**Kick-off: pipe-handling machine for mine roadways**

Crews in coal mines still hang water, air and gas-drainage pipes with chain hoists and shoulders. We want a small tracked hydraulic manipulator that grabs a pipe, lifts it into line and holds it while fitters bolt the flange. We expect to sell 40 a year. It is a middle-priced machine: cost matters, but not ahead of safety.

**Work**
- Steel pipes of 159 to 325 mm outside diameter, picked off the floor and held up to 3 m high.
- 1,000 kg out to 1.7 m from the arm's turning axis, 850 kg at 2 m, 550 kg at 2.5 m and 300 kg at full reach, which must be at least 2.9 m. Margin against tipping: 1.25.
- Pipes hang along one wall, and the machine stands alongside. The arm must swing 45 degrees either way from square, and the pipe must turn and tilt to meet its flange.
- Set up for lifting, the machine may stand on 2 m of roadway width at most. Nothing may stick out on the traffic side.

**Travel**
- Ready to travel: at most 1.4 m wide, 1.9 m high and 3.5 m long.
- At most 2.5 t with oil, for the mine's transport.
- At least 10 m/min, and able to climb 1 in 5 on a muddy floor.

**Surroundings and safety**
- Firedamp: anything electrical needs certification, and exposed light alloys are banned.
- The mine's air main gives 0.5 MPa and can spare 10 m³/min, through a DN32 claw coupling.
- One blow on a stop must halt every drive. A released lever or a burst hose must leave the load hanging. The operator must not be able to overload the machine.

**Means**
We are an ordinary mining-equipment builder with machining, fabrication, cutting, forming and paint shops. Foundries, forges, moulders, gear makers and hydraulics houses supply the trade.

## Design

**A tonne of pipe beside a narrow machine**

The load wants to pull the machine over sideways, so I start there. The arm's turning axis sits 230 mm from the centreline, toward the working side. A tonne at 1.7 m then hangs 1.39 m outside the near track's edge. With the margin that is 1.73 t·m, while a 2.1 t machine balanced on its centreline gives 2.1 × 0.545 = 1.14. Ballast on the far side would have to weigh about 0.56 t, which takes us to 2.66 t, over the limit. So it gets legs, and only two, on the working side. Their feet stand 1,028 mm from the centreline and cut the load's lever to 0.90 m. They fold up inside the deck's 1,100 mm width.

Each leg is a welded channel pushed down by an 80 mm cylinder. The foot is 543 mm out from the pivot and the cylinder's line passes only 90.8 mm from it. I estimate 20.6 kN on one foot at the point of tipping, so the cylinder carries 20.6 × 543 / 90.8 = 123 kN, or 24.5 MPa. The pump gives 16 MPa. It sets the legs with the arm empty; after that a lock valve shuts the oil in, and valve, barrel and seals are rated for 35 MPa or more. Pins are 40 mm in bronze bushes 24 mm long: 123,000 / (2 × 40 × 24) = 64 MPa. With the leg right down I expect 153 kN, which is 80 MPa, all that the bronze bears. A longer lever at the pivot would need more stroke than fits when the leg folds, so the bushes at both ends of the cylinder must be longer, and the rod's eye wider to hold them.

The legs' thrust goes into 120 × 100 stubs and through ties into a 100 mm square main beam, which takes it in torsion. Three 15 mm bulkheads join beams, deck and track frames. The window for the arm's hoses leaves a post 47 mm wide beside the near track. At an estimated 49 kN it sees 70 MPa plus bending, so the corner above it is rounded; the bending has still to be worked out.

**Bringing the pipe in close**

A single telescopic boom on the turntable is the simplest arm. But boom, wrist and gripper together put the pipe 2.38 m from the boom's pivot, fully drawn in. It would never come closer than about 2.5 m with the boom level, where we may carry only 550 kg. I therefore put the boom on a moving column, 870 mm long, that leans back over the deck. With the column fully back and the boom 20 degrees up, the pipe is inside 1.7 m.

The lift cylinder has a 125 mm bore: 12,272 mm² × 16 MPa = 196 kN. Its lever is 218 mm with the boom near level, which gives 43 kN m. With the boom right down the lever shrinks to 100 mm and it gives 19.6 kN m, where a full load with the arm's own weight asks about 26. That lifts roughly 700 kg. To lift a tonne from that low the operator leans the column 10 to 15 degrees forward, which restores the lever to about 140 mm and the moment to 27 kN m. That is barely enough before friction, which has to be worked out and tested; if it takes the last 1 kN m, the cylinder needs a larger bore. When the boom is held right down with a full load, the cylinder carries 265 kN, so its pins are 50 mm in bushes 34 mm long, at 78 MPa. These too need more length.

The shoulder cylinder, 110 mm with a 50 mm rod, stands behind the column and pulls: 121 kN on a lever of 177 mm or more, so at least 21 kN m. A tonne at 1.7 m asks 15.7, plus the arm. Since this cylinder carries the whole arm's moment, its pressure is also my overload signal.

The boom is a 100 mm square tube sliding in a 130 mm one on eight acetal pads, with 600 mm of stroke. The inner tube is bent most at the front pads, by a tonne at 1.7 m with the boom raised and fully out and the gripper level: 1,000 × 9.81 × 1.52 m = 14.9 kN m, about 190 MPa before the wrist's own weight. S355 yields at 355; whether that is enough with the wrist, jolts and fatigue isn't worked out yet.

For slewing I buy an enclosed worm drive rated at 6 kN m. A tonne at 1.7 m on a 1 in 5 floor asks 3.3, plus about 0.8 for the arm. The worm locks itself, so it needs no brake, and its 120 mm bore passes the arm's hoses. The welded chassis is awkward to face, so the drive beds on 2 mm of poured steel-filled epoxy.

**Wrist and jaws**

The pipe hangs 876 mm ahead of the pitch axis: 8.6 kN m, and nearly 10 with the gripper. A double-vane actuator of 0.83 litres a radian gives 12 kN m. Six 16 mm dowels a side carry its torque. A small worm drive of 3 kN m rolls the gripper, which allows a full load to be gripped 0.3 m off balance.

Separate cylinders for each jaw would close unevenly. I use a scissor: two upper and two lower pairs of claws on one floating shaft, closed by one 63 mm cylinder that pulls 40 kN. The tail shaft runs in two slotted guides. The claws open to 347 mm, and rubber liners grip the pipe with about 21 kN a jaw. The shafts, 40 and 50 mm, work at an estimated 300 MPa, so they are hardened and tempered 42CrMo4.

The claws close beneath the pipe, so small pipes must lie on bearers, and heaving them up there would fall to the crew. The gripper plate therefore runs down into a lifting eye, cut in one with it, so that no weld carries the load. A tonne puts 9,810 / (2 × 17 × 25) = 12 MPa on the steel beside its 26 mm hole, and hangs 0.4 m nearer the wrist than a gripped pipe. The eye stays just above the lowest point of the open claws, so the bearers need be no higher for it. The shackle comes off before the pipe is gripped.

**Oil power without a wire**

A certified electric drive would drag a cable and switchgear along the roadway. The air main is already there. A 7.5 kW air motor at 1,440 rpm turns a 16 cm³ pump: 23 l/min at 16 MPa, or 6.1 kW in the oil. Pilot air passes a mushroom button on the desk and holds the inlet valve open, so striking the button or tearing that line stops everything.

Every cylinder has a holding or lock valve on its own port. Under eleven levers sits a valve bank with a hydraulic moment limiter. It senses the shoulder and both legs, and allows very little until both feet are pressed down. Twelve working hoses rise through the slew drive. Eight follow the column, and six of these run on in a rolling loop that pays out for the telescope.

Tracks suit the mud. Each bought drive gives 1,280 N m on a sprocket of 127.5 mm pitch radius, at least 20 kN of pull together. Climbing 1 in 5 asks about 6.

**Forty a year**

Patterns and dies would not pay back on these parts. Nearly everything is S355 plate and tube, cut, folded, sawn and welded, and pin holes are bored in line after welding, so that distortion does not matter. Tanks and console are folded S235. Pins, bushes and most cylinder parts are turned. Chains, rollers, drives, valves and motors are bought.

The chassis is welded first, with the leg mounts bored as small units. Then come tracks, legs, power unit, slew drive and turntable, column, tanks, console, boom, wrist and gripper, and last the hoses. Swinging pins are greased through their heads, and both tanks have drains and cleaning hatches.

**Against the brief**

The model still lacks the changes called for here, among them the limiter's cam, with its valve and hose.

- Pipes of 159 to 325 mm: met, opening 347.
- Load chart: met by calculation in most poses. I estimate that the limiter cuts out up to a quarter early where the shoulder's lever is short, so the chart is missed there. Before release a cam on the column must shift the limiter's setting with the column's angle; the settings have to be worked out so that the 1.25 against tipping holds in every pose, and it costs one more valve and a hose through the slew drive. With the column right forward one setting has to serve both 2 m and full reach, so the 850 kg may still be cut short there until the operator leans the column back. To cure that, the limiter must sense the boom's angle and length too.
- Up to 3 m: met, with a full tonne: column fully back, boom fully out at 55 degrees and gripper level put it 3.09 m up at 1.46 m.
- Off the floor: missed for pipes under about 270 mm. The claws close beneath the pipe, so these must lie on bearers, up to 100 mm high for the smallest. The arm slings them up there by the eye under the gripper plate, so the crew need not, but each small pipe then takes two lifts. This stays open: either the claws must grip small pipes by their sides, or the buyer must be asked to accept bearers. Bigger pipes are taken from above with the wrist pitched down, to be tested.
- Full reach: met, 3.2 m.
- Tipping margin 1.25: estimated at 1.28 about the middle of the feet, too close to call met. It has to be worked out from weighed masses for each load and swing, with ballast on the far side if it falls short, and to be tested.
- Swing: met, 55 degrees each way. Tilting the pipe: met, the wrist rolls 90 degrees each way; its pitch of 60 each way only turns a level pipe about its own length. Turning it back in line with the wall when the arm is swung: missed with the gripper level; the wrist needs an upright joint.
- Standing width: met, 1.68 m with the feet level, and the traffic side stays clear.
- Travel size: met, about 1.22 m wide over the gripper, 1.7 m high and 3.2 m long. The gripper overhangs the front.
- Mass: estimated at 1.9 t, about 2.1 with oil; met, to be weighed.
- Speed and grade: met, 13 m/min; grip in mud to be tested.
- Firedamp: met, nothing electrical and no light alloy. Air: about 8 m³/min, to be tested.
- Stop, burst hose, overload: provided for, to be tested on every machine.
- Cost: not costed.

design.py (build123d, millimetres) builds the pieces and their assembly, and ends with product, the parts list, where each made piece names the folder of its shop programs. Part 1 of 5:

FILE: design.py
"""Tracked hydraulic pipe-gripping manipulator: air-driven, one arm, two legs on the working side."""
from collections import defaultdict, namedtuple
from math import acos, atan2, cos, degrees, dist, pi, radians, sin, sqrt, tan

from build123d import *


# ---------------------------------------------------------------- sizes
# Chassis. A tube is (width, height, wall, corner radius); a window is (middle, middle, length, width).
DECK_LENGTH, DECK_WIDTH, DECK_TOP, DECK_T, DECK_INSET = 2000, 1100, 400, 10, 10
UNDER_DECK = DECK_TOP - DECK_T
RAIL, STUB = (40, 30, 4, 6), (120, 100, 10, 15)
STUB_Y, STUB_X = -365, (900, 1168)
TIE, TIE_X, DIAPHRAGM_T = (60, 100, 12, 18), 930, 10  # stub and beam have a diaphragm in line with each wall of the tie
MAIN_BEAM, MAIN_BEAM_Y, MAIN_BEAM_X = (100, 100, 10, 15), -100, (-960, 960)  # takes the legs' thrust in torsion
FAR_BEAM, FAR_BEAM_Y, FAR_BEAM_X = (100, 100, 6, 12), 240, (-955, 560)
BULKHEAD_X, BULKHEAD_T = (-560, -150, 330), 15
BULKHEAD_LOW, BULKHEAD_WAIST, BULKHEAD_EAR, BULKHEAD_EAR_R = 170, 305, 360, 10
BULKHEAD_WINDOWS = [(-213, 320, 90, 70), (60, 300, 180, 130)]  # the post outside the near one stands on the near track frame
DECK_WINDOWS = [(805, -230, 130, 130), (805, 8, 130, 104)]  # under the console
DECK_HOSE_HOLES = [(455, -298, 50), (-927, 25, 50), (-258, 130, 30), (560, 80, 30)]  # x, y, diameter: slew, air, pressure twice
WINDOW_R, SMALL_WINDOW_R, TRIM_T, TRIM_LIP = 15, 10, 2, 5  # corners of the hoses' windows, and their rubber edges
DECK_BOLT, DECK_FOOT_T = 8, 8
DOWEL, DOWEL_HOLD = (12, 30), 15  # two locate each bolted flange of the arm, pressed so deep into its inner side

# Tracks
TRACK_Y, IDLER_X, SPROCKET_X = 430, -740, 700
CHAIN_PITCH, CHAIN_LINKS, CHAIN_BUSH = 101.6, 36, 22
LINK_IN, LINK_OUT, LINK_ROW = 22, 26, (14, 40)  # from the pins inward and outward; from the chain's middle sideways
SHOE_WIDTH, SHOE_T, GROUSER = 230, 8, 14
SPROCKET_TEETH, TEETH_A_LINK, SPROCKET_T, SPROCKET_TIP, TOOTH_R, BUSH_PLAY = 23, 3, 20, 137, 2, 0.25
PITCH_R = CHAIN_PITCH / 2 / sin(pi * TEETH_A_LINK / SPROCKET_TEETH)
WHEEL_Z = PITCH_R + LINK_OUT + SHOE_T + GROUSER
HUB_NOSE, HUB_PCD = 125, 152
DRIVE_PILOT, DRIVE_PCD, DRIVE_RING_R, DRIVE_LENGTH = 140, 176, 118, 220
TRACK_GAP, TRACK_T, TRACK_TOP, TRACK_NOSE_R, TRACK_END_X, TRACK_ROOF_X = 136, 10, 270, 93, 460, -640
TRACK_EDGE, TRACK_LOBE, TRACK_LOBE_HALF = 104, 74, (58, 36)  # heights of the lower edge and its lobes; a lobe's half widths
TRACK_RIB, TRACK_RIB_Z = (295, 55, 10), (120, 230)  # length, width, thickness: they carry the chain's pull from the drive
ROLLER_X, ROLLER_Z = (-230, 5, 240), 110  # the plates are too thin to sink the rollers' screws
ROLLER_D, ROLLER_FLANGE, ROLLER_HUB, ROLLER_HALF = 79.8, 96, 60, (45, 53, 57)  # diameters, and where each ends
AXLE_D, AXLE_THREAD = 34, 24  # of rollers and idlers: diameter, and the depth of the thread in each end
AXLE_SHIM = (58, 2)  # a pack at each end of an axle, picked from 0 to 4 thick to suit the welded gap
AXLE_SADDLE = (18, 46, 56, 8)  # from, to, width, thickness: an axle's collar bears on it, so that the screw takes no shear
IDLER_D, IDLER_FLANGE, IDLER_WIDTH, IDLER_RIB = 189.8, 208, 86, 24  # the rib stays 2 under the chain's bushes
YOKE_LENGTH, YOKE_HEIGHT, YOKE_T, YOKE_GAP, YOKE_BACK_T = 140, 64, 12, 106, 15
YOKE_GUIDE, YOKE_GUIDE_X = (20, 15), (-785, -560)
ADJUSTER_LENGTH, ADJUSTER_D = 270, 84
SOCKET_HOLE = 40  # in the frame's end, in line with the adjuster's bolt

# Legs; places are (outward, up) from the middle of the floor
LEG_X, LEG_RANGE = 1093, (-10, 120)
LEG_PIVOT, LEG_CYLINDER_PIN, LEG_ROD_PIN = (485, 323), (465, 450), (975, 78)
LEG_SHOULDER, LEG_KNEE, LEG_HEEL = (772, 324), (1098, 92), (942, 48)
LEG_GAP, LEG_T, LEG_EYE_R, LEG_BOSS_D, LEG_COVER_T, LEG_COVER_R = 156, 12, 40, 60, 6, 8
LEG_PIN_D = 40  # all three pins of a leg are as stout as the loaded foot asks
LEG_NECK = (600, 541, -200)  # a shallow hollow behind the eye, which clears the stub when the leg is folded
LEG_BOSS_WAIST = (50, 44, 50)  # outside, inside, length
LEG_BOSS_SEAT, LEG_BOSS_CONE = 28, 1.1  # depth of each bush's seat, and of the drill's cone behind it
FOOT, FOOT_OUT = (208, 205, 15), 1028
BRACKET_GAP, BRACKET_T, BRACKET_RIM, BRACKET_PIVOT_R, BRACKET_EYE_R = 106, 15, 13, 45, 42
LEG_BRIDGE, LEG_BRIDGE_NOTCH = (120, 20, -25), (50, 31)  # reach from the rod pin, thickness, slope; its notch's reach and half width
LEG_PIN_TURN = 54  # each pin's grease hole then lies on its neutral axis

# Slewing drives; tube lists (from, to, diameter) along the worm, neck and motor are (end, diameter)
Slewing = namedtuple("Slewing", "base base_t body height ring ring_t bore worm_y worm_z wheel worm tube neck motor ratio")
SLEW = Slewing(base=562, base_t=26, body=400, height=130, ring=400, ring_t=24, bore=120, worm_y=-198, worm_z=72, wheel=344, worm=50,
               tube=[(-205, -105, 78), (-105, 95, 84), (95, 205, 90)], neck=(283, 72), motor=(410, 90), ratio=78)
ROLL = Slewing(base=270, base_t=18, body=230, height=100, ring=220, ring_t=20, bore=50, worm_y=128, worm_z=44, wheel=212, worm=42,
               tube=[(-110, -70, 64), (-70, 105, 72)], neck=(130, 60), motor=(265, 80), ratio=62)
SLEW_X, SLEW_Y, HOSE_BORE = 90, -230, SLEW.bore
SLEW_RANGE = (-90, 55)  # it works within 55 each way, and goes on to stow over the front tank, away from the operator
PAD_FLATS, PAD_T, SLEW_BOLT_OUT, SLEW_BOLT_PITCH = SLEW.base, 20, 262, 88
BEDDING_T = 2  # the chassis fits no mill, so the drive is bedded on steel-filled epoxy, which takes up the welded pad's warp
SLEW_SEAT = DECK_TOP + PAD_T + BEDDING_T
SLEW_DOWELS, TABLE_DOWELS = [(-180, -180), (180, 180)], [(-150, 0), (150, 0)]
STOP_ANGLE, STOP_POST, STOP_POST_HEIGHT = 135, (80, 80, 8, 12), 154  # the slew's end stop, behind the column
STOP_NOTCH_R, STOP_NOSE, STOP_T = 200, 40, 15

# Turntable; places are (forward, up) from the foot of the slew axis, a third number is a radius
TABLE_D, TABLE_T, TABLE_PCD = 430, 20, 370
TABLE_BOLTS = [a for a in range(0, 360, 20) if a % 180 not in (40, 140)]  # the lugs stand on the other four places
TABLE_TOP = SLEW_SEAT + SLEW.height + TABLE_T
LUG_GAP, LUG_T, LUG_HALF, LUG_FRONT, LUG_BACK = 198, 20, 170, (120, 692, 46), (-115, 658, 42)
LUG_WINDOW = (-10, 607, 110, 36)  # for the hoses, in the far lug
SHOULDER_PIVOT, SHOULDER_CYLINDER_PIN, SHOULDER_RANGE = (95, 692), (-102, 655), (-45, 10)
PIVOT_RING, CYLINDER_RING = (70, 20), (70, 8)  # diameter, thickness
# The shoulder's end valve sits outside the far lug, and a cam on the column works it; its places are (forward, up) from the shoulder
END_VALVE, END_VALVE_SCREWS = ((-153, -83), (-52, 28), 30), [(-141, -42), (-95, -42)]  # ends, sides, thickness
END_INLET, END_OUTLET, END_PORT, END_PLUNGER = -106, -136, 15, (14, 40, 16)  # its ports; the plunger's diameter, length and roller
CAM_R, CAM_STEP, CAM_RAMP, CAM_LEAD, CAM_TAIL, CAM_INSIDE, CAM_T = 59, 3, 6, 2, 12, 38, 8  # ramp, lead and tail in degrees
CAM_POST, CAM_POST_AT, CAM_SCREWS = (50, 25, 37), (115, 19), [(-14, 0), (14, 0)]  # on the column's far side
CAM_THREAD = (8, 20, 26)  # size, depth of the thread, depth of the hole

# Column; places are (along, backward) from the shoulder
COLUMN_LENGTH, COLUMN_ANGLE, COLUMN_GAP, COLUMN_T = 870, 126, 156, 15
LIFT_CYLINDER_PIN, SHOULDER_ROD_PIN, BOSS_D = (84, -34), (550, 100), 70
COLUMN_OUTLINE = [(0, 0, 60), (LIFT_CYLINDER_PIN[0], -32, 42), (787, -28, 40), (COLUMN_LENGTH, 10, 58), (560, 100, 78), (150, 110, 10)]
# Two folded plates pass between the cylinders and close the column to a box, which takes the slew's torque
COLUMN_WEB, COLUMN_BACK = [(125, 43), (600, 2), (790, 32)], [(150, 82), (475, 36), (600, 48), (665, 122), (790, 78)]
WEB_T, WEB_BEND = 8, 15
Guide = namedtuple("Guide", "span height rod bend")
COLUMN_GUIDE, GUIDE_AT, GUIDE_MIDDLE = Guide(150, 32, 8, 14), (265, 665), 27

# Boom; places are (forward, up) from the lift pivot
BOOM_ANGLE, LIFT_RANGE, BOOM_AXIS, LIFT_ROD_PIN = 4.4, (-40, 60), 116, (225, 12)
OUTER, OUTER_ENDS = (130, 130, 8, 12), (-78, 1169)
INNER, INNER_ENDS = (100, 100, 8, 12), (120, 1300)
COLLAR, COLLAR_LENGTH = (140, 140, 5, 17), 30
TELESCOPE_PINS, TELESCOPE_STROKE, HEEL_RING = (42, 1262), 600, (50, 6)
LIFT_PIN_D, LIFT_EYE_T = 50, 70  # the lift's three pins and its rod's eye are as stout as the rated load asks with the boom right down
BOOM_LUG_GAP, BOOM_LUG_T, BOOM_LUG_R, BOOM_LUG_NOSE = LIFT_EYE_T + 12, 20, 52, 296
BAND, BAND_AT = (70, 92, 4), (150, 1045)
WEAR_PAD, WEAR_PAD_AT = (120, 74, 6.5), (185, 1105)  # each pad is skimmed to the measured gap, from 4.5 to 8.5 thick
PAD_PEG, PAD_PEGS, PAD_PEG_HOLD = 12, (18, 20), 5  # four set screws: size, along and across the pad, depth in it
BOOM_GUIDE, BOOM_GUIDE_AT, BOOM_GUIDE_UP, FLANGE_GUIDE_UP = Guide(52, 52, 8, 14), (400, 980), 138, 64  # on the far side
TILT_VALVE, TILT_VALVE_AT, TILT_SCREWS, TILT_PORT = (60, 84, 34), -35, [(0, -33), (0, 33)], 12  # on the far side of the heel
VALVE_GRIP = 22  # of the end valve and the tilt valve, under their sunk screws

# Wrist
WRIST_AT, PITCH_RANGE, ROLL_RANGE = 1507, (-60, 60), (-90, 90)
FORK_FLANGE, FORK_BOLTS, FORK_GAP, FORK_T, FORK_R = (226, 190, 20), (65, 73), 188, 15, 85
WRIST_PCD, WRIST_BOLTS, WRIST_BOLT = 130, 12, (12, 30, 26)  # a flange bolt's size, length and flange
WRIST_DOWEL, WRIST_DOWEL_PCD, WRIST_DOWELS = (16, 32), 92, 6  # they carry the pitch torque, flush with each cheek; the bolts' flanges lap them
WRIST_DOWEL_PRESS = 0.015  # m6
FORK_CRADLE = (68, 102, 100, 12)  # from, to, width, thickness: it stops the actuator's flange with the holes in line
ACTUATOR_D = 236  # as stout as the rated load asks at 16 MPa
ACTUATOR_FOOT, ACTUATOR_SOLE, FOOT_BOLTS, PITCH_PORT = 122, 200, (58, 80), (55, 20)
ACTUATOR_COVER, ACTUATOR_FLANGE = 24, (162, 18)  # a cover at each side of the vanes holds a bearing and its seals
VANE, VANE_EFFICIENCY, VANE_HOLDING = (100, 40, 99), 0.9, 21  # outer and inner radius, width; MPa at its holding valves
FORK_SHIM = (152, 110, 2)  # picked from 0 to 4 thick to suit the welded fork's gap
WRIST_PLATE, WRIST_BOX, WRIST_BOX_LENGTH = (164, 204, 20), (120, 120, 10, 15), 198
FORK_DOWELS, FOOT_DOWELS, KEY_HOLE = [(-72, 0), (72, 0)], [(0, -82), (0, 82)], 20  # a key reaches the foot's screws through the roll plate
WRIST_HOSE_HOLE, ROLL_BASE_PCD, ROLL_RING_PCD = (127, 40), 244, 190
ROLL_STOP_R, ROLL_POST, ROLL_DOG = 155, (40, 30, 97), (30, 40, 12)  # the roll's end stop, behind the gripper plate

# Gripper; places are (forward, up) from the middle of its plate's face, the claws' from the shaft that they share
GRIP_PLATE, GRIP_TAB = (850, 290, 25), (150, 272)
GRIP_EYE = (200, 30, 40, 26)  # for a sling: how far under the plate's middle, outside radius, radius into the plate's edge, hole
GRIP_SEAT, GRIP_COUNTERBORE = (224, 1), (20, 13)  # diameter, depth: for the roll's ring, and for its screws' heads
GRIP_HOSE_HOLES = [(0, 0, 50), (-260, 112, 20), (260, 112, 20)]  # sideways, up, diameter
CLAW_PIVOT, CLAW_TAIL, UPPER_TAIL_R, LOWER_TAIL_R = (88, 93), (102, 93), 38, 27
SCISSOR_D, SLIDER_D, CLAW_PIN_D = 40, 50, 25  # the shafts are as stout as the clamp's 40 kN asks, which bends them to 300 MPa
CLAW_BACK, CLAW_THROAT, CLAW_TIP, CLAW_HUB, CLAW_NECK = (161, 21, 197), (202, 0, 168), (311, 160, 4), (-6, -5, 39), (-66, 4, -28)
CLAW_T, CLAW_GAP, UPPER_CLAW_AT, LOWER_CLAW_AT = 20, 135, 170, 349.5
SKIN_T, SKIN_ARC, LINER_T, LINER_PROUD = 8, (85, 162), 6, 3  # a rubber liner on each skin stands proud of the claws and grips the pipe
SLEEVE_WALL, SLEEVE_PLAY, DOG = 6.5, 1, (7, 3)  # a set screw's dog sits in a hole of the shaft: diameter, depth
CLAW_BOSS_D, RIB_T, RIB_HALF, RIB_INSET = 55, 15, 20, 6
SLOT_GUIDE, SLOT_GUIDE_GAP, SLOT_PLAY = (135, -145, 66, 20), 120, 0.3  # reach, lower end, upper end, thickness
JAW_RANGE, CLAMP_TOP, TRUNNION_AT = (-12, 109), 300, 235
TRUNNION, TRUNNION_SCREW = (116, 98, 40), 16  # it swings between the lugs, 2 clear of each
TRUNNION_PIN, TRUNNION_POCKET, TRUNNION_PLAY = (30, 25), 4, 0.25  # diameter, length; how deep it sits in the trunnion; play in the lug
TRUNNION_LUG = (30, 40, 160, 30)  # radius; the height of its rib, which runs on into the slot guide, and where and how wide that sweeps up

# Tanks; a box is (x from, x to, y from, y to, top)
FRONT_TANK, REAR_TANK = (-945, -390, -520, -205, 850), (-90, 938, 115, 520, 775)
TANK_T, TANK_BEND, TANK_LID_T, TANK_FLOOR_T, TANK_TAB, REAR_LID_LIP = 3, 4, 4, DECK_FOOT_T, 34, 5
SIGHT_GLASS, TANK_ELBOW, BREATHER = (-688, 786), (-425, 778), (-736, -370)
FILLER, FILTER, FILTER_HOLE, FILTER_PCD, FILTER_RING = (812, 420), (330, 285), 82, 112, (138, 10)
FRONT_OUTLET, REAR_INLET, SUCTION, BAFFLE_X = (-720, 440), (190, 440), (452, 446), 120
TANK_BOSS, ELBOW_RISE, ELBOW_LEG = (50, 15, 42), 34, 52  # a boss's diameter, height and spigot
TANK_PORT = (33, 2)  # M33 x 2, ISO 9974: the fitting's own seal bears on the boss's flat face
LEVEL_GLASS, FRONT_HATCH, REAR_HATCH = (812, 700), (-350, 590), (35, 590)  # on the hidden walls: along, up
HATCH, HATCH_PCD, HATCH_T, GASKET_T, GASKET_SQUEEZE = (200, 140, 10), 172, 5, 2, 0.3  # the ring of a cleaning hatch, its cover and gasket
FRONT_DRAIN, REAR_DRAIN, DRAIN, DRAIN_HOLE = (-700, -255), (230, 152), (16, 1.5), 44  # in the floors, reached through the deck

# Console
CONSOLE, CONSOLE_T, CREST = (635, 940, -528, 105, 770), 3, (672, 722, 860)  # the crest's top edge, its foot, its height
CONSOLE_LIP, CONSOLE_POST, CONSOLE_SILL, CONSOLE_FOOT = 24, 36, 20, (36, DECK_FOOT_T)
LEVERS, LEVER_Y, LEVER_PITCH, LEVER_X, LEVER_Z, LEVER_LENGTH, LEVER_SLOT = 11, -385, 43, 770, 735, 145, (40, 18)
VALVE_X, VALVE_Z, VALVE_COVER, VALVE_PLATE_T, VALVE_BOLT_Z = (722, 812), (595, 720), 28, 8, (570, 737)
TAILS, CLAMP_TAIL, TAIL_NUT = [(682, 88, 50), (626, 46, 78)], (20, 125), 12  # height of the port, bend radius, drop
VALVE_PORTS, CONSOLE_WINDOW = (797, 762), (497, 30, 70)  # pressure and tank, and their hoses' way out
COVER_HOLE, LIP_HOLE_PITCH = 5, 255
LIMITER_WIDTH, LIMITER_GAUGE_Z = 56, 688
LIMITER_PORTS = [(738, -12), (760, -12), (782, -12), (738, 12), (760, 12)]  # for shoulder, front leg, rear leg, and to and from the tilt valve
SELECTOR_Z, SELECTOR, SELECTOR_TURN = 628, (16, 34, 60), 60  # its stem, hub and handle; from the arm's detent to that of legs and tracks
STOP_BUTTON_AT, STOP_NECK, STOP_DEPTH, STOP_TRAVEL = (880, -470), (30, 1.5), 55, 5

# Power unit
MOTOR_X, MOTOR_Y, MOTOR_Z = -520, 300, 610
MOTOR_FLANGE, MOTOR_PCD, MOTOR_PILOT = 340, 290, 130
BELL, BELL_T, BELL_LENGTH, BELL_WINDOW, BELL_FLANGE_T, BELL_BASE = 184, 6, 127, 90, 20, (170, 300, 12)
PUMP_PLATE, PUMP_PILOT, PUMP_BOLTS, PUMP_SHAFT = (204, 15), 82.55, 106.4, (19.05, 4.76, 51)  # SAE A two-bolt flange; shaft, key, length
MOTOR_SHAFT, COUPLING = (35, 10, 85), (45, 24)  # shaft, key, length; hub and spider of a size 38 jaw coupling
GUARD = (140, 3)  # closes the bell's windows from inside
MOTOR_INLET, MOTOR_EXHAUST, PUMP_PORT = (140, -330), -225, (-14, 100)
SILENCER, SILENCER_AT = (130, 500), (-530, 0)
AIR_VALVE_AT, AIR_VALVE_DROP, AIR_PILOT = (905, 200), 85, (8, -130)
AIR_UNIT_AT, AIR_UNIT_HEAD, AIR_UNIT_PORTS = (-850, 65), (160, 220), ((-77, -40), 68)

# Pins and bushes, by the pin's diameter
Bush = namedtuple("Bush", "seat length flange flange_t press")
BUSHES = {50: Bush(56, 24, 66, 5, 0.09), 40: Bush(48, 24, 58, 5, 0.08), 30: Bush(36, 19, 44, 4, 0.08), 25: Bush(30, 19, 36, 1.5, 0.07)}
CLAW_BUSH = Bush(46, 19, 54, 4, 0.08)  # on the scissor shaft
LIFT_BUSH = BUSHES[LIFT_PIN_D]._replace(length=34)  # on the lift's three pins
PIN_HEAD, PIN_HEAD_T = {50: 60, 40: 52, 30: 38, 25: 32}, 6
PIN_THREAD = (8, 17, 23)  # size, depth of the thread, depth of the hole
PIN_FLAT, PIN_STOP, PIN_STOP_PLAY = 1, (8, 24), 0.3  # a flat on the head, so far outside the shank, meets a welded stop
NIPPLE, GREASE_REACH, GREASE_HOLE = (10, 1, 8), 96, 4  # size, pitch and depth of the thread; the way to the bushes
PIN_PLAY, PIN_FLOAT, RUN = 0.06, 0.5, 0.1  # a bush's bore closes by about 0.06 of RUN when it is pressed in
SPACER_TUBE = (40, 4.5)

# Cylinders. base: behind and before its pin; gland: where thread, seal land and nose end, from the barrel's mouth;
# eye: radius, foot, thickness; port: along and across the base, or across its back
# The barrels of lift, legs and clamp are drawn as stout as the rated load asks at 16 MPa
Size = namedtuple("Size", "bore od rod pin base spigot thread gland cord piston stub nut seal eye port hold")
HUGE = Size(bore=125, od=145, rod=60, pin=LIFT_PIN_D, base=(42, 42), spigot=6, thread=(130, 2), gland=(18, 34, 43), cord=3.5,
            piston=34, stub=(36, 2), nut=29, seal=5, eye=(38, 48, LIFT_EYE_T), port=(15, 42), hold=28)
BIG = HUGE._replace(bore=110, od=133, rod=50, pin=40, thread=(115, 2), eye=(40, 48, 52), hold=35)
MID = Size(bore=63, od=75, rod=40, pin=30, base=(32, 40), spigot=6, thread=(67, 1.5), gland=(16, 30, 40), cord=2.5,
           piston=30, stub=(20, 2.5), nut=20, seal=4, eye=(30, 40, 40), port=(None, 24), hold=35)
STOUT = MID._replace(bore=80, od=95, pin=LEG_PIN_D, base=(36, 40), thread=(84, 1.5), eye=(36, 40, 50), port=(25, 26))
SHORT = MID._replace(rod=28, pin=SLIDER_D, base=(0, 10), spigot=4, gland=(14, 27, 35), eye=(40, 51, 50), port=None)
PORT, PORT_DEPTH, SPOT_FACE, PASSAGE, BACK_PASSAGE, WELD_PORT = (14, 1.5), 12, (22, 2), 10, 6, 8  # M14 x 1.5, ISO 9974
STUB_PAST, PISTON_PLAY, GLAND_PLAY, RELIEF, STUB_CORD = 2, 0.2, 0.1, 4, 2
LEAD_IN = (2.3, 3.5)  # across and along: a ramp of 18 degrees behind a barrel's thread, which starts outside the free seals
WIPER_LAND, WIPER_HOLD, WIPER_LIP = 2, 1.5, 1  # the land before a wiper: its length, how far it laps the wiper; what the lip stands out of it
ROD_HEAD, ROD_THREAD = (30, 12), (22, 1.5, 22)  # a one-piece head's full diameter behind the pin, and its chamfer; a screwed eye's thread and its length
ROD_BEVEL = {60: 9, 40: 4}  # for the weld to its eye, by the rod's diameter
ROD_SEAT = (32, 1.5)  # the spot face in a screwed eye that the rod's shoulder is tightened on
GUIDE_RING, GUIDE_PLAY, BACK_UP_T, RING_SPLIT = (5.6, 1.5, 2.7), 0.04, 1.4, 0.5  # width, thickness, and how far from the piston's end
HOLDING_BLOCK, HOLDING_LANE, HOLDING_INLET = (25, (-70, 30), 33), 18, 13  # half length, sides, height; its ports
HOLDING_OUTLET, HOLDING_GAUGE, CARTRIDGE, CARTRIDGE_PITCH = -20, -48, (22, 36), 74  # a cartridge's flats and what stands out
HEEL_BLOCK, HEEL_INLET, HEEL_CARTRIDGE = ((-62, 20), 40, 43), (-8, 27), (-44, 21)  # ends, half width, height; on its top face
CLAMP_VALVE_SIDES = (-50, 50)  # it stands between the trunnion lugs' ribs
LOCK_BLOCK, LOCK_PORTS, LOCK_LANE = ((-15, 45), 43, 33), (28, 30), 14  # ends, half width, height; along and across its top; its outlet's height
NUT_FLATS, HOSE_END, ISOLATOR = 19, 42, (22, 52)  # a union nut; a hose's fitting with its ferrule; an isolator's diameter and length
WELD_BOSS, ELBOW_REACH, PORT_BLOCK = 13, 30, ((-52, 10), 28, 14)  # the block's ends, half width, height
ELBOW_LANE, SOCKET_LANE = 14, 7.5  # a pipe's height over the barrel: with a union nut, and brazed into a socket
Ram = namedtuple("Ram", "size closed stroke head eye_foot base eye")
OIL_PRESSURE = 16  # MPa at the relief valve
LEGS_UP_PRESSURE, LIMITER_PRESSURE, BACKSTOP_PRESSURE = 3, 13.2, 14.5  # MPa on the shoulder's rod side: the moment limiter's three settings


def polar(r, angle, centre=(0, 0)):
    return (centre[0] + r * cos(radians(angle)), centre[1] + r * sin(radians(angle)))


def turned(point, angle, about=(0, 0)):
    return polar(dist(point, about), angle + degrees(atan2(point[1] - about[1], point[0] - about[0])), about)


def shifted(point, by):
    return (point[0] + by[0], point[1] + by[1])


def swung(size, pivot, base_pin, rod_pin, angles, head, eye_piece, spare=(1, 1)):
    """The cylinder that swings rod_pin about pivot through these angles; spare: how much further it could close and open."""
    short, long = sorted(dist(base_pin, turned(rod_pin, a, pivot)) for a in angles)
    return Ram(size, round(short - spare[0]), round(long - short + sum(spare)), head, size.eye[1], f"Base {size.bore}", eye_piece)


LIFT_PIVOT = polar(COLUMN_LENGTH, COLUMN_ANGLE, SHOULDER_PIVOT)
LIFT_PINS = shifted(turned(LIFT_CYLINDER_PIN, COLUMN_ANGLE), SHOULDER_PIVOT), shifted(turned(LIFT_ROD_PIN, BOOM_ANGLE), LIFT_PIVOT)
SHOULDER_PINS = SHOULDER_CYLINDER_PIN, shifted(turned(SHOULDER_ROD_PIN, COLUMN_ANGLE), SHOULDER_PIVOT)
LIFT = swung(HUGE, LIFT_PIVOT, *LIFT_PINS, LIFT_RANGE, (HUGE.od - 8, 16), "Arm eye")
SHOULDER = swung(BIG, SHOULDER_PIVOT, *SHOULDER_PINS, SHOULDER_RANGE, (BIG.od, 20), None, (5, 10))  # its end valve stops it before the piston lands
LEG = swung(STOUT, LEG_PIVOT, LEG_CYLINDER_PIN, LEG_ROD_PIN, LEG_RANGE, (STOUT.od, 12), "Leg eye", (0, 1))  # closed, it stops the leg short of dead centre
TELESCOPE = Ram(MID, TELESCOPE_PINS[1] - TELESCOPE_PINS[0], TELESCOPE_STROKE, (MID.od, 14), 230, "Base 63", "Long eye")
CLAMP = Ram(SHORT, CLAMP_TOP + CLAW_PIVOT[1] - JAW_RANGE[1], JAW_RANGE[1] - JAW_RANGE[0], (SHORT.od, 8), SHORT.eye[1], "Clamp base", "Clamp eye")

UP = (Align.CENTER, Align.CENTER, Align.MIN)
CLEARANCE = {6: 6.6, 8: 9, 10: 11, 12: 13.5, 16: 17.5}
SLIP = 0.3  # play of a tube in the cut hole that it is welded into


# ---------------------------------------------------------------- sketches that many pieces use
def wrapped(*corners):
    """A face whose outline runs anticlockwise through corners (x, y) and round circles (x, y, r); a negative r is hollow."""
    circles = [(*c, 0)[:3] for c in corners]
    normals = [degrees(atan2(b[1] - a[1], b[0] - a[0]) - acos((a[2] - b[2]) / dist(a[:2], b[:2]))) for a,
               b in zip(circles, circles[1:] + circles[:1])]
    edges = []
    for k, (x, y, r) in enumerate(circles):
        come, go, after = normals[k - 1], normals[k], circles[(k + 1) % len(circles)]
        if r:
            sweep_angle = (go - come) % 360 if r > 0 else -((come - go) % 360)
            edges.append(Edge.make_three_point_arc(*(polar(r, come + sweep_angle * f, (x, y)) for f in (0, 0.5, 1))))
        edges.append(Edge.make_line(polar(r, go, (x, y)), polar(after[2], go, after[:2])))
    return Face(Wire(edges))


def folded(line, t, r):
    """The section of a sheet, t thick, along a middle line, with bends of inside radius r."""
    ways = [degrees(atan2(b[1] - a[1], b[0] - a[0])) for a, b in zip(line, line[1:])]
    right, left = [polar(t / 2, ways[0] - 90, line[0])], [polar(t / 2, ways[0] + 90, line[0])]
    for corner, come, go in zip(line[1:], ways, ways[1:]):
        turn = (go - come + 180) % 360 - 180
        centre = polar((r + t / 2) / cos(radians(turn / 2)), come + turn / 2 + (90 if turn > 0 else -90), corner)
        right.append((*centre, r + t if turn > 0 else -r))
        left.append((*centre, -r if turn > 0 else r + t))
    return wrapped(*right, polar(t / 2, ways[-1] - 90, line[-1]), polar(t / 2, ways[-1] + 90, line[-1]), *left[::-1])


def holes(d, places):
    with Locations(*places):
        Circle(d / 2, mode=Mode.SUBTRACT)


def windows(*slots, r=WINDOW_R):
    for x, y, width, height in slots:
        with Locations((x, y)):
            RectangleRounded(width, height, r, mode=Mode.SUBTRACT)


def ring_of(pcd, count, first=0):
    return [polar(pcd / 2, first + 360 * k / count) for k in range(count)]


def corners_of(x, y):
    return [(-x, -y), (x, -y), (x, y), (-x, y)]


def half_section(*points):
    """Half of a round piece's section, from (diameter, z) points."""
    return Face(Wire.make_polygon([(d / 2, 0, z) for d, z in points]))


def round_bar(d, start, end, plane=Plane.XY, mode=Mode.ADD):
    """A round feature along the plane's normal."""
    with Locations(plane.offset(min(start, end))):
        Cylinder(d / 2, abs(end - start), align=UP, mode=mode)


def block(x, y, z, mode=Mode.ADD):
    with Locations((sum(x) / 2, sum(y) / 2, sum(z) / 2)):
        Box(abs(x[1] - x[0]), abs(y[1] - y[0]), abs(z[1] - z[0]), mode=mode)


def along_x(y=0, z=0):
    return Plane((0, y, z), x_dir=(0, 1, 0), z_dir=(1, 0, 0))


def along_y(x=0, z=0):
    return Plane((x, 0, z), x_dir=(0, 0, 1), z_dir=(0, 1, 0))


def along_z(x=0, y=0):
    return Plane((x, y, 0))


def countersink(d, z, places):
    """For the heads of countersunk screws of size d, in the face at z."""
    with Locations(*((x, y, z) for x, y in places)):
        Cone(0, 1.12 * d, 1.12 * d, align=(Align.CENTER, Align.CENTER, Align.MAX), mode=Mode.SUBTRACT)


def dowel_holes(places, z, way):
    """Blind holes in the face at z of a bought unit; way points into it."""
    for x, y in places:
        round_bar(DOWEL[0], z, z + way * (DOWEL_HOLD + 1), along_z(x, y), Mode.SUBTRACT)


def tube(section, length):
    width, height, wall, r = section
    with BuildPart() as part:
        with BuildSketch():
            RectangleRounded(width, height, r)
            RectangleRounded(width - 2 * wall, height - 2 * wall, r - wall, mode=Mode.SUBTRACT)
        extrude(amount=length)
    return part.part


def ring(outside, inside, length):
    with BuildPart() as part:
        with BuildSketch():
            Circle(outside / 2)
            Circle(inside / 2, mode=Mode.SUBTRACT)
        extrude(amount=length)
    return part.part


def flat(length, width, t, *hole_sets):
    """A plain plate; each hole set is (diameter, places)."""
    with BuildPart() as part:
        with BuildSketch():
            Rectangle(length, width)
            for d, places in hole_sets:
                holes(d, places)
        extrude(amount=t)
    return part.part


def saddle(d, size):
    """A block on the +x side of a round seat of diameter d."""
    start, end, width, t = size
    with BuildPart() as part:
        block((start, end), (-width / 2, width / 2), (0, t))
        round_bar(d, 0, t, mode=Mode.SUBTRACT)
    return part.part


# ---------------------------------------------------------------- chassis
def tank_bolts(tank):
    """Where a tank's floor is bolted to the deck: on tabs at its ends, or at its hidden side."""
    x0, x1, y0, y1, _ = tank
    if tank is REAR_TANK:
        return [(x, y) for x in (x0 - TANK_TAB / 2, x1 + TANK_TAB / 2) for y in (y0 + 30, y1 - 30)]
    return [(x0 - TANK_TAB / 2, y0 + 40), *((x, y1 + TANK_TAB / 2) for x in (x0 + 30, x1 - 30))]


CONSOLE_FOOT_X = (CONSOLE[0] - CONSOLE_FOOT[0] / 2, CONSOLE[1] + CONSOLE_FOOT[0] / 2)
CONSOLE_BOLTS = [(x, y) for x in CONSOLE_FOOT_X for y in (CONSOLE[2] + 55, CONSOLE[3] - 55)]
BELL_BASE_AT = (MOTOR_X + BELL_BASE[0] / 2 - 15, MOTOR_Y)
BELL_BOLTS = [(x + 20, y) for x, y in corners_of(40, BELL_BASE[1] / 2 - 22)]
SILENCER_BOLTS, AIR_UNIT_BOLTS, AIR_VALVE_BOLTS = [(-180, -82), (180, -82), (40, 82)], [(-48, 70), (48, -70)], [(0, -62), (0, 62)]
DECK_TAPS = [*tank_bolts(FRONT_TANK), *tank_bolts(REAR_TANK), *CONSOLE_BOLTS,
             *(shifted(p, at) for at, places in ((BELL_BASE_AT, BELL_BOLTS), (SILENCER_AT, SILENCER_BOLTS), (AIR_UNIT_AT, AIR_UNIT_BOLTS),
                                                 (AIR_VALVE_AT, AIR_VALVE_BOLTS)) for p in places)]
SLEW_BOLTS = [turned((k * SLEW_BOLT_PITCH, SLEW_BOLT_OUT), a) for a in range(0, 360, 90) for k in (-1, 0, 1)]
STUB_OUT, STUB_IN, RAIL_IN = STUB_Y - STUB[0] / 2, STUB_Y + STUB[0] / 2, DECK_WIDTH / 2 - RAIL[0]
TRACK_IN = TRACK_Y - TRACK_GAP / 2 - TRACK_T


def make_deck():
    with BuildPart() as deck:
        with BuildSketch():
            RectangleRounded(DECK_LENGTH - 2 * DECK_INSET, DECK_WIDTH - 2 * DECK_INSET, 10)
            windows(*DECK_WINDOWS)
            for x, y, d in [(SLEW_X, SLEW_Y, HOSE_BORE), *DECK_HOSE_HOLES]:
                holes(d, [(x, y)])
            holes(DRAIN_HOLE, [FRONT_DRAIN, REAR_DRAIN])
            holes(DECK_BOLT, DECK_TAPS)
        extrude(amount=DECK_T)
    return deck.part


def make_side_rail():
    return tube(RAIL, DECK_LENGTH)


def make_end_rail():
    return tube(RAIL, RAIL_IN - STUB_IN)


def make_corner_rail():
    return tube(RAIL, RAIL_IN + STUB_OUT)


def make_main_beam():
    return tube(MAIN_BEAM, MAIN_BEAM_X[1] - MAIN_BEAM_X[0])


def make_far_beam():
    return tube(FAR_BEAM, FAR_BEAM_X[1] - FAR_BEAM_X[0])


def make_tie():
    return tube(TIE, MAIN_BEAM_Y - MAIN_BEAM[0] / 2 - STUB_IN)


def make_stub():
    return tube(STUB, STUB_X[1] - STUB_X[0])


def diaphragm(section):
    width, height, wall, r = section
    with BuildPart() as part:
        with BuildSketch():
            RectangleRounded(width - 2 * wall, height - 2 * wall, r - wall + 1)
            holes(12, [(0, 0)])  # vent
        extrude(amount=DIAPHRAGM_T)
    return part.part


def make_stub_diaphragm():
    return diaphragm(STUB)


def make_beam_diaphragm():
    return diaphragm(MAIN_BEAM)


def make_bulkhead():
    """Joins the track frames, cradles the beams and reaches over the chains to the rails."""
    side = [(TRACK_IN, BULKHEAD_LOW), (TRACK_IN, TRACK_TOP - 10), (BULKHEAD_WAIST, TRACK_TOP + 20),
            (BULKHEAD_WAIST + BULKHEAD_EAR_R, BULKHEAD_EAR - BULKHEAD_EAR_R, -BULKHEAD_EAR_R), (RAIL_IN, BULKHEAD_EAR), (RAIL_IN, UNDER_DECK)]
    with BuildPart() as bulkhead:
        with BuildSketch():
            add(wrapped(*side, *((-y, *rest) for y, *rest in side[::-1])))
            for y, (width, height, _, r) in ((MAIN_BEAM_Y, MAIN_BEAM), (FAR_BEAM_Y, FAR_BEAM)):
                windows((y, UNDER_DECK, width + SLIP, 2 * height), r=r - 2)
            windows(*BULKHEAD_WINDOWS)
        extrude(amount=BULKHEAD_T)
    return bulkhead.part


def slew_seat(t, bolt_hole):
    with BuildPart() as seat:
        with BuildSketch():
            RegularPolygon(PAD_FLATS / 2, 8, major_radius=False, rotation=22.5)
            holes(SLEW.body, [(0, 0)])
            holes(bolt_hole, SLEW_BOLTS)
            holes(DOWEL[0], SLEW_DOWELS)
        extrude(amount=t)
    return seat.part


def make_slew_pad():
    return slew_seat(PAD_T, 16)


def make_slew_bedding():
    """The drive's waxed base is lowered into it and moulds its own seat; the bolts are tightened once it has cured."""
    return slew_seat(BEDDING_T, CLEARANCE[16])


def make_stop_post():
    return tube(STOP_POST, STOP_POST_HEIGHT)


def make_stop_arm():
    """Its nose runs in a notch of the turntable's rim; x points away from the slew axis."""
    nose, neck, root, half = STOP_NOTCH_R + 2, TABLE_D / 2 + 5, PAD_FLATS / 2 - 5, STOP_POST[1] / 2 + 5
    side = [(nose, -STOP_NOSE / 2), (neck, -STOP_NOSE / 2), (root, -half), (root + 2 * half, -half)]
    with BuildPart() as arm:
        extrude(wrapped(*side, *((x, -y) for x, y in side[::-1])), STOP_T, dir=(0, 0, 1))
    return arm.part


TRIMS = {  # rubber edges in the holes that hoses pass: length, width, corner radius, and the plate's thickness
    "Arm hose trim": (*DECK_WINDOWS[0][2:], WINDOW_R, DECK_T), "Chassis hose trim": (*DECK_WINDOWS[1][2:], WINDOW_R, DECK_T),
    "Near bulkhead trim": (*BULKHEAD_WINDOWS[0][2:], WINDOW_R, BULKHEAD_T), "Far bulkhead trim": (*BULKHEAD_WINDOWS[1][2:], WINDOW_R, BULKHEAD_T),
    "Lug trim": (*LUG_WINDOW[2:], SMALL_WINDOW_R, LUG_T), "Console trim": (*CONSOLE_WINDOW[1:], SMALL_WINDOW_R, CONSOLE_T),
    **{f"Grommet {d}": (d, d, d / 2, t) for d, t in (*((d, DECK_T) for _, _, d in DECK_HOSE_HOLES), (WRIST_HOSE_HOLE[1], WRIST_BOX[2]))}}


def trim(name):
    length, width, r, t = TRIMS[name]
    with BuildPart() as part:
        for lip, start, end in ((TRIM_LIP, -TRIM_T, 0), (0, 0, t), (TRIM_LIP, t, t + TRIM_T)):
            with BuildSketch(Plane.XY.offset(start)):
                for grow, mode in ((lip, Mode.ADD), (-TRIM_T, Mode.SUBTRACT)):
                    if 2 * r == width:
                        Circle(r + grow, mode=mode)
                    else:
                        RectangleRounded(length + 2 * grow, width + 2 * grow, r + grow, mode=mode)
            extrude(amount=end - start)
    return part.part


# ---------------------------------------------------------------- tracks
def track_side(*tail):
    """A track frame's side: round nose, a lobe at each roller, and the given tail."""
    wide, narrow = TRACK_LOBE_HALF
    lobes = [p for x in ROLLER_X for p in ((x - wide, TRACK_EDGE), (x - narrow, TRACK_LOBE), (x + narrow, TRACK_LOBE), (x + wide, TRACK_EDGE))]
    nose = (IDLER_X, TRACK_TOP - TRACK_NOSE_R, TRACK_NOSE_R)
    return wrapped(nose, (lobes[0][0], TRACK_TOP - 2 * TRACK_NOSE_R), *lobes[1:], *tail)


def make_track_outer():
    with BuildPart() as side:
        with BuildSketch():
            add(track_side((TRACK_END_X, TRACK_EDGE), (TRACK_END_X, TRACK_TOP)))
            holes(CLEARANCE[16], [(x, ROLLER_Z) for x in ROLLER_X])
        extrude(amount=TRACK_T)
    return side.part


def make_track_inner():
    with BuildPart() as side:
        with BuildSketch():
            add(track_side((TRACK_END_X, TRACK_EDGE), (SPROCKET_X, WHEEL_Z, DRIVE_RING_R), (TRACK_END_X + 40, TRACK_TOP)))
            holes(CLEARANCE[16], [(x, ROLLER_Z) for x in ROLLER_X])
            holes(DRIVE_PILOT + SLIP, [(SPROCKET_X, WHEEL_Z)])
            holes(CLEARANCE[12], [shifted(p, (SPROCKET_X, WHEEL_Z)) for p in ring_of(DRIVE_PCD, 6)])
            holes(60, [(IDLER_X + YOKE_LENGTH + ADJUSTER_LENGTH - 30, WHEEL_Z)])  # for the grease gun
        extrude(amount=TRACK_T)
    return side.part


def make_track_roof():
    """The chain's upper run slides on it."""
    return flat(TRACK_END_X - TRACK_ROOF_X, TRACK_GAP + TRACK_T, TRACK_T)


def make_track_rib():
    length, width, t = TRACK_RIB
    with BuildPart() as part:
        extrude(wrapped((0, 0), (length, 0), (length, width / 3), (length - 2 * width, width), (0, width)), t, dir=(0, 0, 1))
    return part.part


def track_wall(hole):
    return flat(TRACK_GAP, TRACK_TOP - TRACK_EDGE, TRACK_T, (hole, [(0, WHEEL_Z - (TRACK_TOP + TRACK_EDGE) / 2)]))


def make_track_wall():
    """Backs the adjuster."""
    return track_wall(CLEARANCE[16])


def make_track_end():
    return track_wall(SOCKET_HOLE)


def make_yoke_guide():
    return flat(*YOKE_GUIDE, YOKE_GUIDE_X[1] - YOKE_GUIDE_X[0])


def make_yoke_arm():
    with BuildPart() as arm:
        with BuildSketch():
            add(wrapped((0, 0, YOKE_HEIGHT / 2), (YOKE_LENGTH, -YOKE_HEIGHT / 2), (YOKE_LENGTH, YOKE_HEIGHT / 2)))
            holes(CLEARANCE[12], [(0, 0)])
        extrude(amount=YOKE_T)
        countersink(12, YOKE_T, [(0, 0)])
    return arm.part


def make_yoke_back():
    """The arms are welded to it with fillets inside, and outside in chamfers that are dressed flush."""
    return flat(TRACK_GAP - 2, YOKE_HEIGHT, YOKE_BACK_T, (CLEARANCE[16], [(0, 0)]))


def wheel(half, seat):
    """A wheel or boss from the outline of one half, which runs from the middle outward."""
    end = half[-1][1]
    outline = [*half, (seat + 1, end), (seat, end - 0.5)]
    with BuildPart() as part:
        revolve(half_section(*outline, *((d, -z) for d, z in outline[::-1])), Axis.Z)
    return part.part


IDLER_OUTLINE = [(IDLER_FLANGE, IDLER_RIB / 2 - 2), (IDLER_FLANGE - 4, IDLER_RIB / 2), (IDLER_D, IDLER_RIB / 2), (IDLER_D, IDLER_WIDTH / 2 - 2),
                 (IDLER_D - 4, IDLER_WIDTH / 2)]
ROLLER_OUTLINE = [(ROLLER_D, ROLLER_HALF[0]), (ROLLER_FLANGE, ROLLER_HALF[0]), (ROLLER_FLANGE, ROLLER_HALF[1]), (ROLLER_HUB, ROLLER_HALF[1]),
                  (ROLLER_HUB, ROLLER_HALF[2])]


def make_idler():
    return wheel(IDLER_OUTLINE, AXLE_D + RUN)


def make_roller():
    return wheel(ROLLER_OUTLINE, AXLE_D + RUN)


def axle(wheel_half, half, thread):
    """The fixed shaft of a bought roller or idler, with the two collars that carry its face seals."""
    outline = [(AXLE_D, wheel_half + RUN), (ROLLER_HUB, wheel_half + RUN), (ROLLER_HUB, half - 1), (ROLLER_HUB - 2, half), (thread, half),
               (thread, half - AXLE_THREAD), (0, half - AXLE_THREAD)]
    with BuildPart() as part:
        revolve(half_section(*outline, *((d, -z) for d, z in outline[::-1])), Axis.Z)
    return part.part


ROLLER_AXLE_HALF, IDLER_AXLE_HALF = (gap / 2 - AXLE_SHIM[1] for gap in (TRACK_GAP, YOKE_GAP))


def make_roller_axle():
    return axle(ROLLER_HALF[2], ROLLER_AXLE_HALF, 16)


def make_idler_axle():
    return axle(IDLER_WIDTH / 2, IDLER_AXLE_HALF, 12)


def make_axle_shim():
    return ring(AXLE_SHIM[0], CLEARANCE[16], AXLE_SHIM[1])


def make_axle_saddle():
    return saddle(ROLLER_HUB, AXLE_SADDLE)

def make_sprocket():
    """The chain's bushes drop into every third gap."""
    step = 360 / SPROCKET_TEETH
    teeth = [c for k in range(SPROCKET_TEETH) for c in ((*polar(PITCH_R, k * step), -CHAIN_BUSH / 2 - BUSH_PLAY),
                                                        (*polar(SPROCKET_TIP - TOOTH_R, (k + 0.5) * step), TOOTH_R))]
    with BuildPart() as sprocket:
        with BuildSketch():
            add(wrapped(*teeth))
            holes(HUB_NOSE + SLIP, [(0, 0)])
            holes(CLEARANCE[10], ring_of(HUB_PCD, 6))
        extrude(amount=SPROCKET_T)
    return sprocket.part


def chain_pins():
    """The pins' places, anticlockwise from the back of the sprocket."""
    first = polar(PITCH_R, 360 * TEETH_A_LINK / SPROCKET_TEETH)
    start = SPROCKET_X + first[0] - sqrt(CHAIN_PITCH ** 2 - (PITCH_R - first[1]) ** 2)
    top = [(SPROCKET_X + first[0], first[1]), *((start - k * CHAIN_PITCH, PITCH_R) for k in range(CHAIN_LINKS // 2 - 3)),
           (IDLER_X - first[0], first[1])]
    return [(SPROCKET_X + PITCH_R, 0), *top, (IDLER_X - PITCH_R, 0), *((x, -z) for x, z in top[::-1])]


def make_chain():
    pins = chain_pins()
    links = [Location(((a[0] + b[0]) / 2, (a[1] + b[1]) / 2), degrees(atan2(a[1] - b[1], a[0] - b[0]))) for a, b in zip(pins, pins[1:] + pins[:1])]
    half, sole, tip = CHAIN_PITCH / 2 - 2, LINK_OUT + SHOE_T, LINK_OUT + SHOE_T + GROUSER
    grousers = [p for x in (30, -30) for p in ((x + 7, sole), (x + 4, tip), (x - 4, tip), (x - 7, sole))]
    shoe = wrapped((-half, LINK_OUT), (half, LINK_OUT), (half, sole), *grousers, (-half, sole))
    with BuildPart() as chain:
        with BuildSketch(Plane.XY.offset(LINK_ROW[0])):
            add(offset(wrapped(*pins), LINK_OUT, kind=Kind.ARC, mode=Mode.PRIVATE))
            add(offset(wrapped(*pins), -LINK_IN, kind=Kind.INTERSECTION, mode=Mode.PRIVATE), mode=Mode.SUBTRACT)
            with Locations(*links):
                Rectangle(40, 16, mode=Mode.SUBTRACT)
        extrude(amount=LINK_ROW[1] - LINK_ROW[0])
        mirror(about=Plane.XY)
        with BuildSketch():
            with Locations(*pins):
                Circle(CHAIN_BUSH / 2)
        extrude(amount=LINK_ROW[1] + 3, both=True)
        with BuildSketch():
            with Locations(*links):
                add(shoe.moved(Pos(0, -0.01)))
        extrude(amount=SHOE_WIDTH / 2, both=True)
    return chain.part


def make_adjuster():
    """Grease cylinder and recoil spring, sold as one unit."""
    coils = [p for z in range(20, 170, 20) for p in ((50, z), (ADJUSTER_D - 6, z), (ADJUSTER_D, z + 3), (ADJUSTER_D, z + 11),
                                                     (ADJUSTER_D - 6, z + 14), (50, z + 14))]
    with BuildPart() as unit:
        revolve(half_section((0, 0), (56, 0), (56, 8), (ADJUSTER_D, 8), (ADJUSTER_D, 18), (50, 18), *coils, (50, 178), (ADJUSTER_D, 178),
                             (ADJUSTER_D, 188), (62, 188), (62, ADJUSTER_LENGTH), (0, ADJUSTER_LENGTH)), Axis.Z)
        round_bar(16, 0, 28, mode=Mode.SUBTRACT)
        round_bar(16, ADJUSTER_LENGTH - 28, ADJUSTER_LENGTH, mode=Mode.SUBTRACT)
    return unit.part


def make_travel_motor():
    """Flange, brake and orbital motor; z runs outward from the middle of the track."""
    seat = -TRACK_GAP / 2
    with BuildPart() as motor:
        revolve(half_section((0, -205), (100, -205), (110, -200), (110, -125), (DRIVE_PILOT - 6, -120), (DRIVE_PILOT, -117), (DRIVE_PILOT, seat),
                             (204, seat), (204, seat + 18), (90, seat + 18), (90, 40), (0, 40)), Axis.Z)
        for x, y in ring_of(DRIVE_PCD, 6):
            round_bar(12, seat, seat + 18, along_z(x, y), Mode.SUBTRACT)
        for x in (-25, 25):
            round_bar(22, -DRIVE_LENGTH, -205, along_z(x))
    return motor.part


def make_travel_hub():
    seat = -SPROCKET_T / 2
    with BuildPart() as hub:
        revolve(half_section((90.2, -49), (174, -49), (174, seat), (HUB_NOSE, seat), (HUB_NOSE, 84), (HUB_NOSE - 8, 88), (0, 88), (0, 41),
                             (90.2, 41)), Axis.Z)
        for x, y in ring_of(HUB_PCD, 6):
            round_bar(10, seat - 20, seat, along_z(x, y), Mode.SUBTRACT)
    return hub.part


# ---------------------------------------------------------------- legs
LEG_SLOPE = degrees(atan2(LEG_SHOULDER[1] - LEG_KNEE[1], LEG_SHOULDER[0] - LEG_KNEE[0]))
LEG_COVER_LINE = [(LEG_KNEE[0] - LEG_COVER_T / 2, FOOT[2]), polar(LEG_COVER_T / 2 / cos(radians((LEG_SLOPE - 90) / 2)), (LEG_SLOPE + 90) / 2 + 90,
                                                                  LEG_KNEE), polar(LEG_COVER_T / 2, LEG_SLOPE + 90, LEG_SHOULDER)]


def make_leg_bracket():
    out, inside, top, low = -STUB_OUT + BRACKET_RIM, -STUB_IN - BRACKET_RIM, UNDER_DECK + BRACKET_RIM, UNDER_DECK - STUB[1] - BRACKET_RIM
    r = STUB[3] + BRACKET_RIM
    with BuildPart() as bracket:
        with BuildSketch():
            add(wrapped((inside + r, low + r, r), (out - r, low + r, r), (*LEG_PIVOT, BRACKET_PIVOT_R), (*LEG_CYLINDER_PIN, BRACKET_EYE_R),
                        (inside + r, top - r, r)))
            with Locations((-STUB_Y, UNDER_DECK - STUB[1] / 2)):
                RectangleRounded(STUB[0] + SLIP, STUB[1] + SLIP, STUB[3], mode=Mode.SUBTRACT)
            holes(LEG_PIN_D, [LEG_CYLINDER_PIN])
            holes(LEG_BOSS_D + SLIP, [LEG_PIVOT])
        extrude(amount=BRACKET_T)
    return bracket.part


def make_leg_side():
    with BuildPart() as side:
        with BuildSketch():
            add(wrapped((*LEG_PIVOT, LEG_EYE_R), LEG_HEEL, (LEG_HEEL[0] + 8, FOOT[2]), (LEG_KNEE[0], FOOT[2]), LEG_KNEE, LEG_SHOULDER, LEG_NECK))
            holes(LEG_PIN_D, [LEG_PIVOT, LEG_ROD_PIN])
        extrude(amount=LEG_T)
    return side.part


def make_leg_cover():
    with BuildPart() as cover:
        extrude(folded(LEG_COVER_LINE, LEG_COVER_T, LEG_COVER_R), LEG_GAP, dir=(0, 0, 1))
    return cover.part


def make_leg_bridge():
    """Backs both pin seats in the line of the cylinder's thrust, as a beam from side to side; the rod's eye turns in its notch."""
    (reach, t, _), (deep, half), seat = LEG_BRIDGE, LEG_BRIDGE_NOTCH, LEG_BOSS_D / 2
    with BuildPart() as bridge:
        with BuildSketch():
            with BuildLine():
                Polyline((seat, -half), (seat, -LEG_GAP / 2), (reach, -LEG_GAP / 2), (reach, LEG_GAP / 2), (seat, LEG_GAP / 2), (seat, half))
                ThreePointArc((seat, half), (deep, 0), (seat, -half))
            make_face()
        extrude(amount=t, dir=(0, 0, 1))
    return bridge.part


def make_foot():
    with BuildPart() as foot:
        with BuildSketch():
            RectangleRounded(*FOOT[:2], 8)
        extrude(amount=FOOT[2])
    return foot.part


# ---------------------------------------------------------------- pins, bushes, bosses and spacers
PINS = {  # diameter, and the width that it passes through
    "Shoulder pin": (40, LUG_GAP + 2 * LUG_T + 2 * PIVOT_RING[1]), "Turntable pin": (40, LUG_GAP + 2 * LUG_T + 2 * CYLINDER_RING[1]),
    "Column pin": (40, COLUMN_GAP + 2 * COLUMN_T),
    "Lift pin": (LIFT_PIN_D, COLUMN_GAP + 2 * COLUMN_T), "Lift rod pin": (LIFT_PIN_D, BOOM_LUG_GAP + 2 * BOOM_LUG_T),
    "Leg pin": (LEG_PIN_D, LEG_GAP + 2 * LEG_T), "Bracket pin": (LEG_PIN_D, BRACKET_GAP + 2 * BRACKET_T),
    "Heel pin": (30, OUTER[0] + 2 * HEEL_RING[1]), "Inner boom pin": (30, INNER[0]), "Claw pin": (CLAW_PIN_D, CLAW_GAP + 2 * CLAW_T)}
STILL_PINS = ("Heel pin", "Inner boom pin")  # nothing turns on them, so they need no flat
BOSSES = {  # outside diameter, pin, and the gap that it fills with its bushes
    "Column boss": (BOSS_D, 40, LUG_GAP), "Boom boss": (BOSS_D, LIFT_PIN_D, COLUMN_GAP), "Leg boss": (LEG_BOSS_D, LEG_PIN_D, LEG_GAP),
    "Claw boss": (CLAW_BOSS_D, 25, CLAW_GAP)}
SPACERS = {"Heel spacer": (30, OUTER[0] - 2 * OUTER[2], MID.od)}  # pin, the gap between the cheeks, and the width of the eye between two spacers
SEATS = {  # welded inside the cheeks, so that a cylinder's pin is carried close to its eye: outside diameter, pin, gap, eye
    "Lug pin seat": (BOSS_D, 40, LUG_GAP, BIG.od), "Column pin seat": (BOSS_D, 40, COLUMN_GAP, BIG.eye[2]),
    "Leg pin seat": (LEG_BOSS_D, LEG_PIN_D, LEG_GAP, STOUT.eye[2])}


def boss_length(name):
    _, d, gap = BOSSES[name]
    return gap - 2 * BUSHES[d].flange_t - 1


def spacer_length(name):
    d, gap, eye = (SPACERS | SEATS)[name][-3:]
    return (gap - eye) / 2 - BUSHES[d].flange_t - 0.5


def grease_hole_at(top):
    """Where the grease way from a pin's end opens between its two bushes."""
    return max(0, top - GREASE_REACH)


def grease_way(top):
    size, pitch, depth = NIPPLE
    round_bar(size, top - depth, top, mode=Mode.SUBTRACT)
    round_bar(size - pitch, grease_hole_at(top) - GREASE_HOLE, top, mode=Mode.SUBTRACT)
    round_bar(GREASE_HOLE, 0, max(BUSHES), along_x(0, grease_hole_at(top)), Mode.SUBTRACT)


def make_grease_nipple():
    with BuildPart() as nipple:
        with BuildSketch():
            RegularPolygon(6, 6, major_radius=False)
        extrude(amount=3)
        round_bar(NIPPLE[0], -6, 0)
        revolve(half_section((0, -6), (3, -6), (3, 0.5), (8, 3), (0, 3)), Axis.Z, mode=Mode.SUBTRACT)
    return nipple.part


def pin(name):
    """Headed at +z; a cap is screwed to the other end."""
    d, width = PINS[name]
    shank, head, top, end = d - PIN_PLAY, PIN_HEAD[d], width / 2, -width / 2 - PIN_FLOAT
    with BuildPart() as part:
        revolve(half_section((0, end), (shank - 2, end), (shank, end + 2), (shank, top), (head, top), (head, top + PIN_HEAD_T - 1),
                             (head - 2, top + PIN_HEAD_T), (0, top + PIN_HEAD_T)), Axis.Z)
        round_bar(PIN_THREAD[0], end, end + PIN_THREAD[1], mode=Mode.SUBTRACT)
        round_bar(PIN_THREAD[0] - 1.2, end, end + PIN_THREAD[2], mode=Mode.SUBTRACT)
        grease_way(top + PIN_HEAD_T)
        if name not in STILL_PINS:
            block((d / 2 + PIN_FLAT, head), (-head, head), (top, top + PIN_HEAD_T), Mode.SUBTRACT)
    return part.part


def make_pin_stop():
    return flat(*PIN_STOP, PIN_HEAD_T)


def pin_cap(d):
    head, sunk, hole = PIN_HEAD[d], 2.24 * PIN_THREAD[0], CLEARANCE[PIN_THREAD[0]]
    with BuildPart() as cap:
        revolve(half_section((hole, 0), (head, 0), (head, PIN_HEAD_T - 1), (head - 2, PIN_HEAD_T), (sunk, PIN_HEAD_T),
                             (hole, PIN_HEAD_T - (sunk - hole) / 2)), Axis.Z)
    return cap.part


def bush(d, b=None):
    """Its flange bears on z = 0 from below."""
    b = b or BUSHES[d]
    od, bore = b.seat + b.press, d + RUN
    with BuildPart() as part:
        revolve(half_section((bore, 0.5 - b.flange_t), (bore + 1, -b.flange_t), (b.flange, -b.flange_t), (b.flange, 0), (od, 0), (od, b.length - 1),
                             (od - 1, b.length), (bore + 1, b.length), (bore, b.length - 0.5)), Axis.Z)
    return part.part


def boss(name):
    od, d, _ = BOSSES[name]
    half = boss_length(name) / 2
    return wheel([(od, half - 1), (od - 2, half)], BUSHES[d].seat)


def pin_seat(name):
    return ring(*SEATS[name][:2], spacer_length(name))


def make_shoulder_pin():
    return pin("Shoulder pin")


def make_turntable_pin():
    return pin("Turntable pin")


def make_column_pin():
    return pin("Column pin")


def make_lift_pin():
    return pin("Lift pin")


def make_lift_rod_pin():
    return pin("Lift rod pin")


def make_leg_pin():
    return pin("Leg pin")


def make_bracket_pin():
    return pin("Bracket pin")


def make_heel_pin():
    return pin("Heel pin")


def make_inner_boom_pin():
    return pin("Inner boom pin")


def make_claw_pin():
    return pin("Claw pin")


def make_bush_50():
    return bush(50)


def make_lift_bush():
    return bush(LIFT_PIN_D, LIFT_BUSH)


def make_claw_bush():
    return bush(SCISSOR_D, CLAW_BUSH)


def make_pin_cap_50():
    return pin_cap(50)


def make_pin_cap_40():
    return pin_cap(40)


def make_bush_40():
    return bush(40)


def make_pin_cap_30():
    return pin_cap(30)


def make_bush_30():
    return bush(30)


def make_pin_cap_25():
    return pin_cap(25)


def make_bush_25():
    return bush(25)


def make_column_boss():
    return boss("Column boss")


def make_boom_boss():
    return boss("Boom boss")
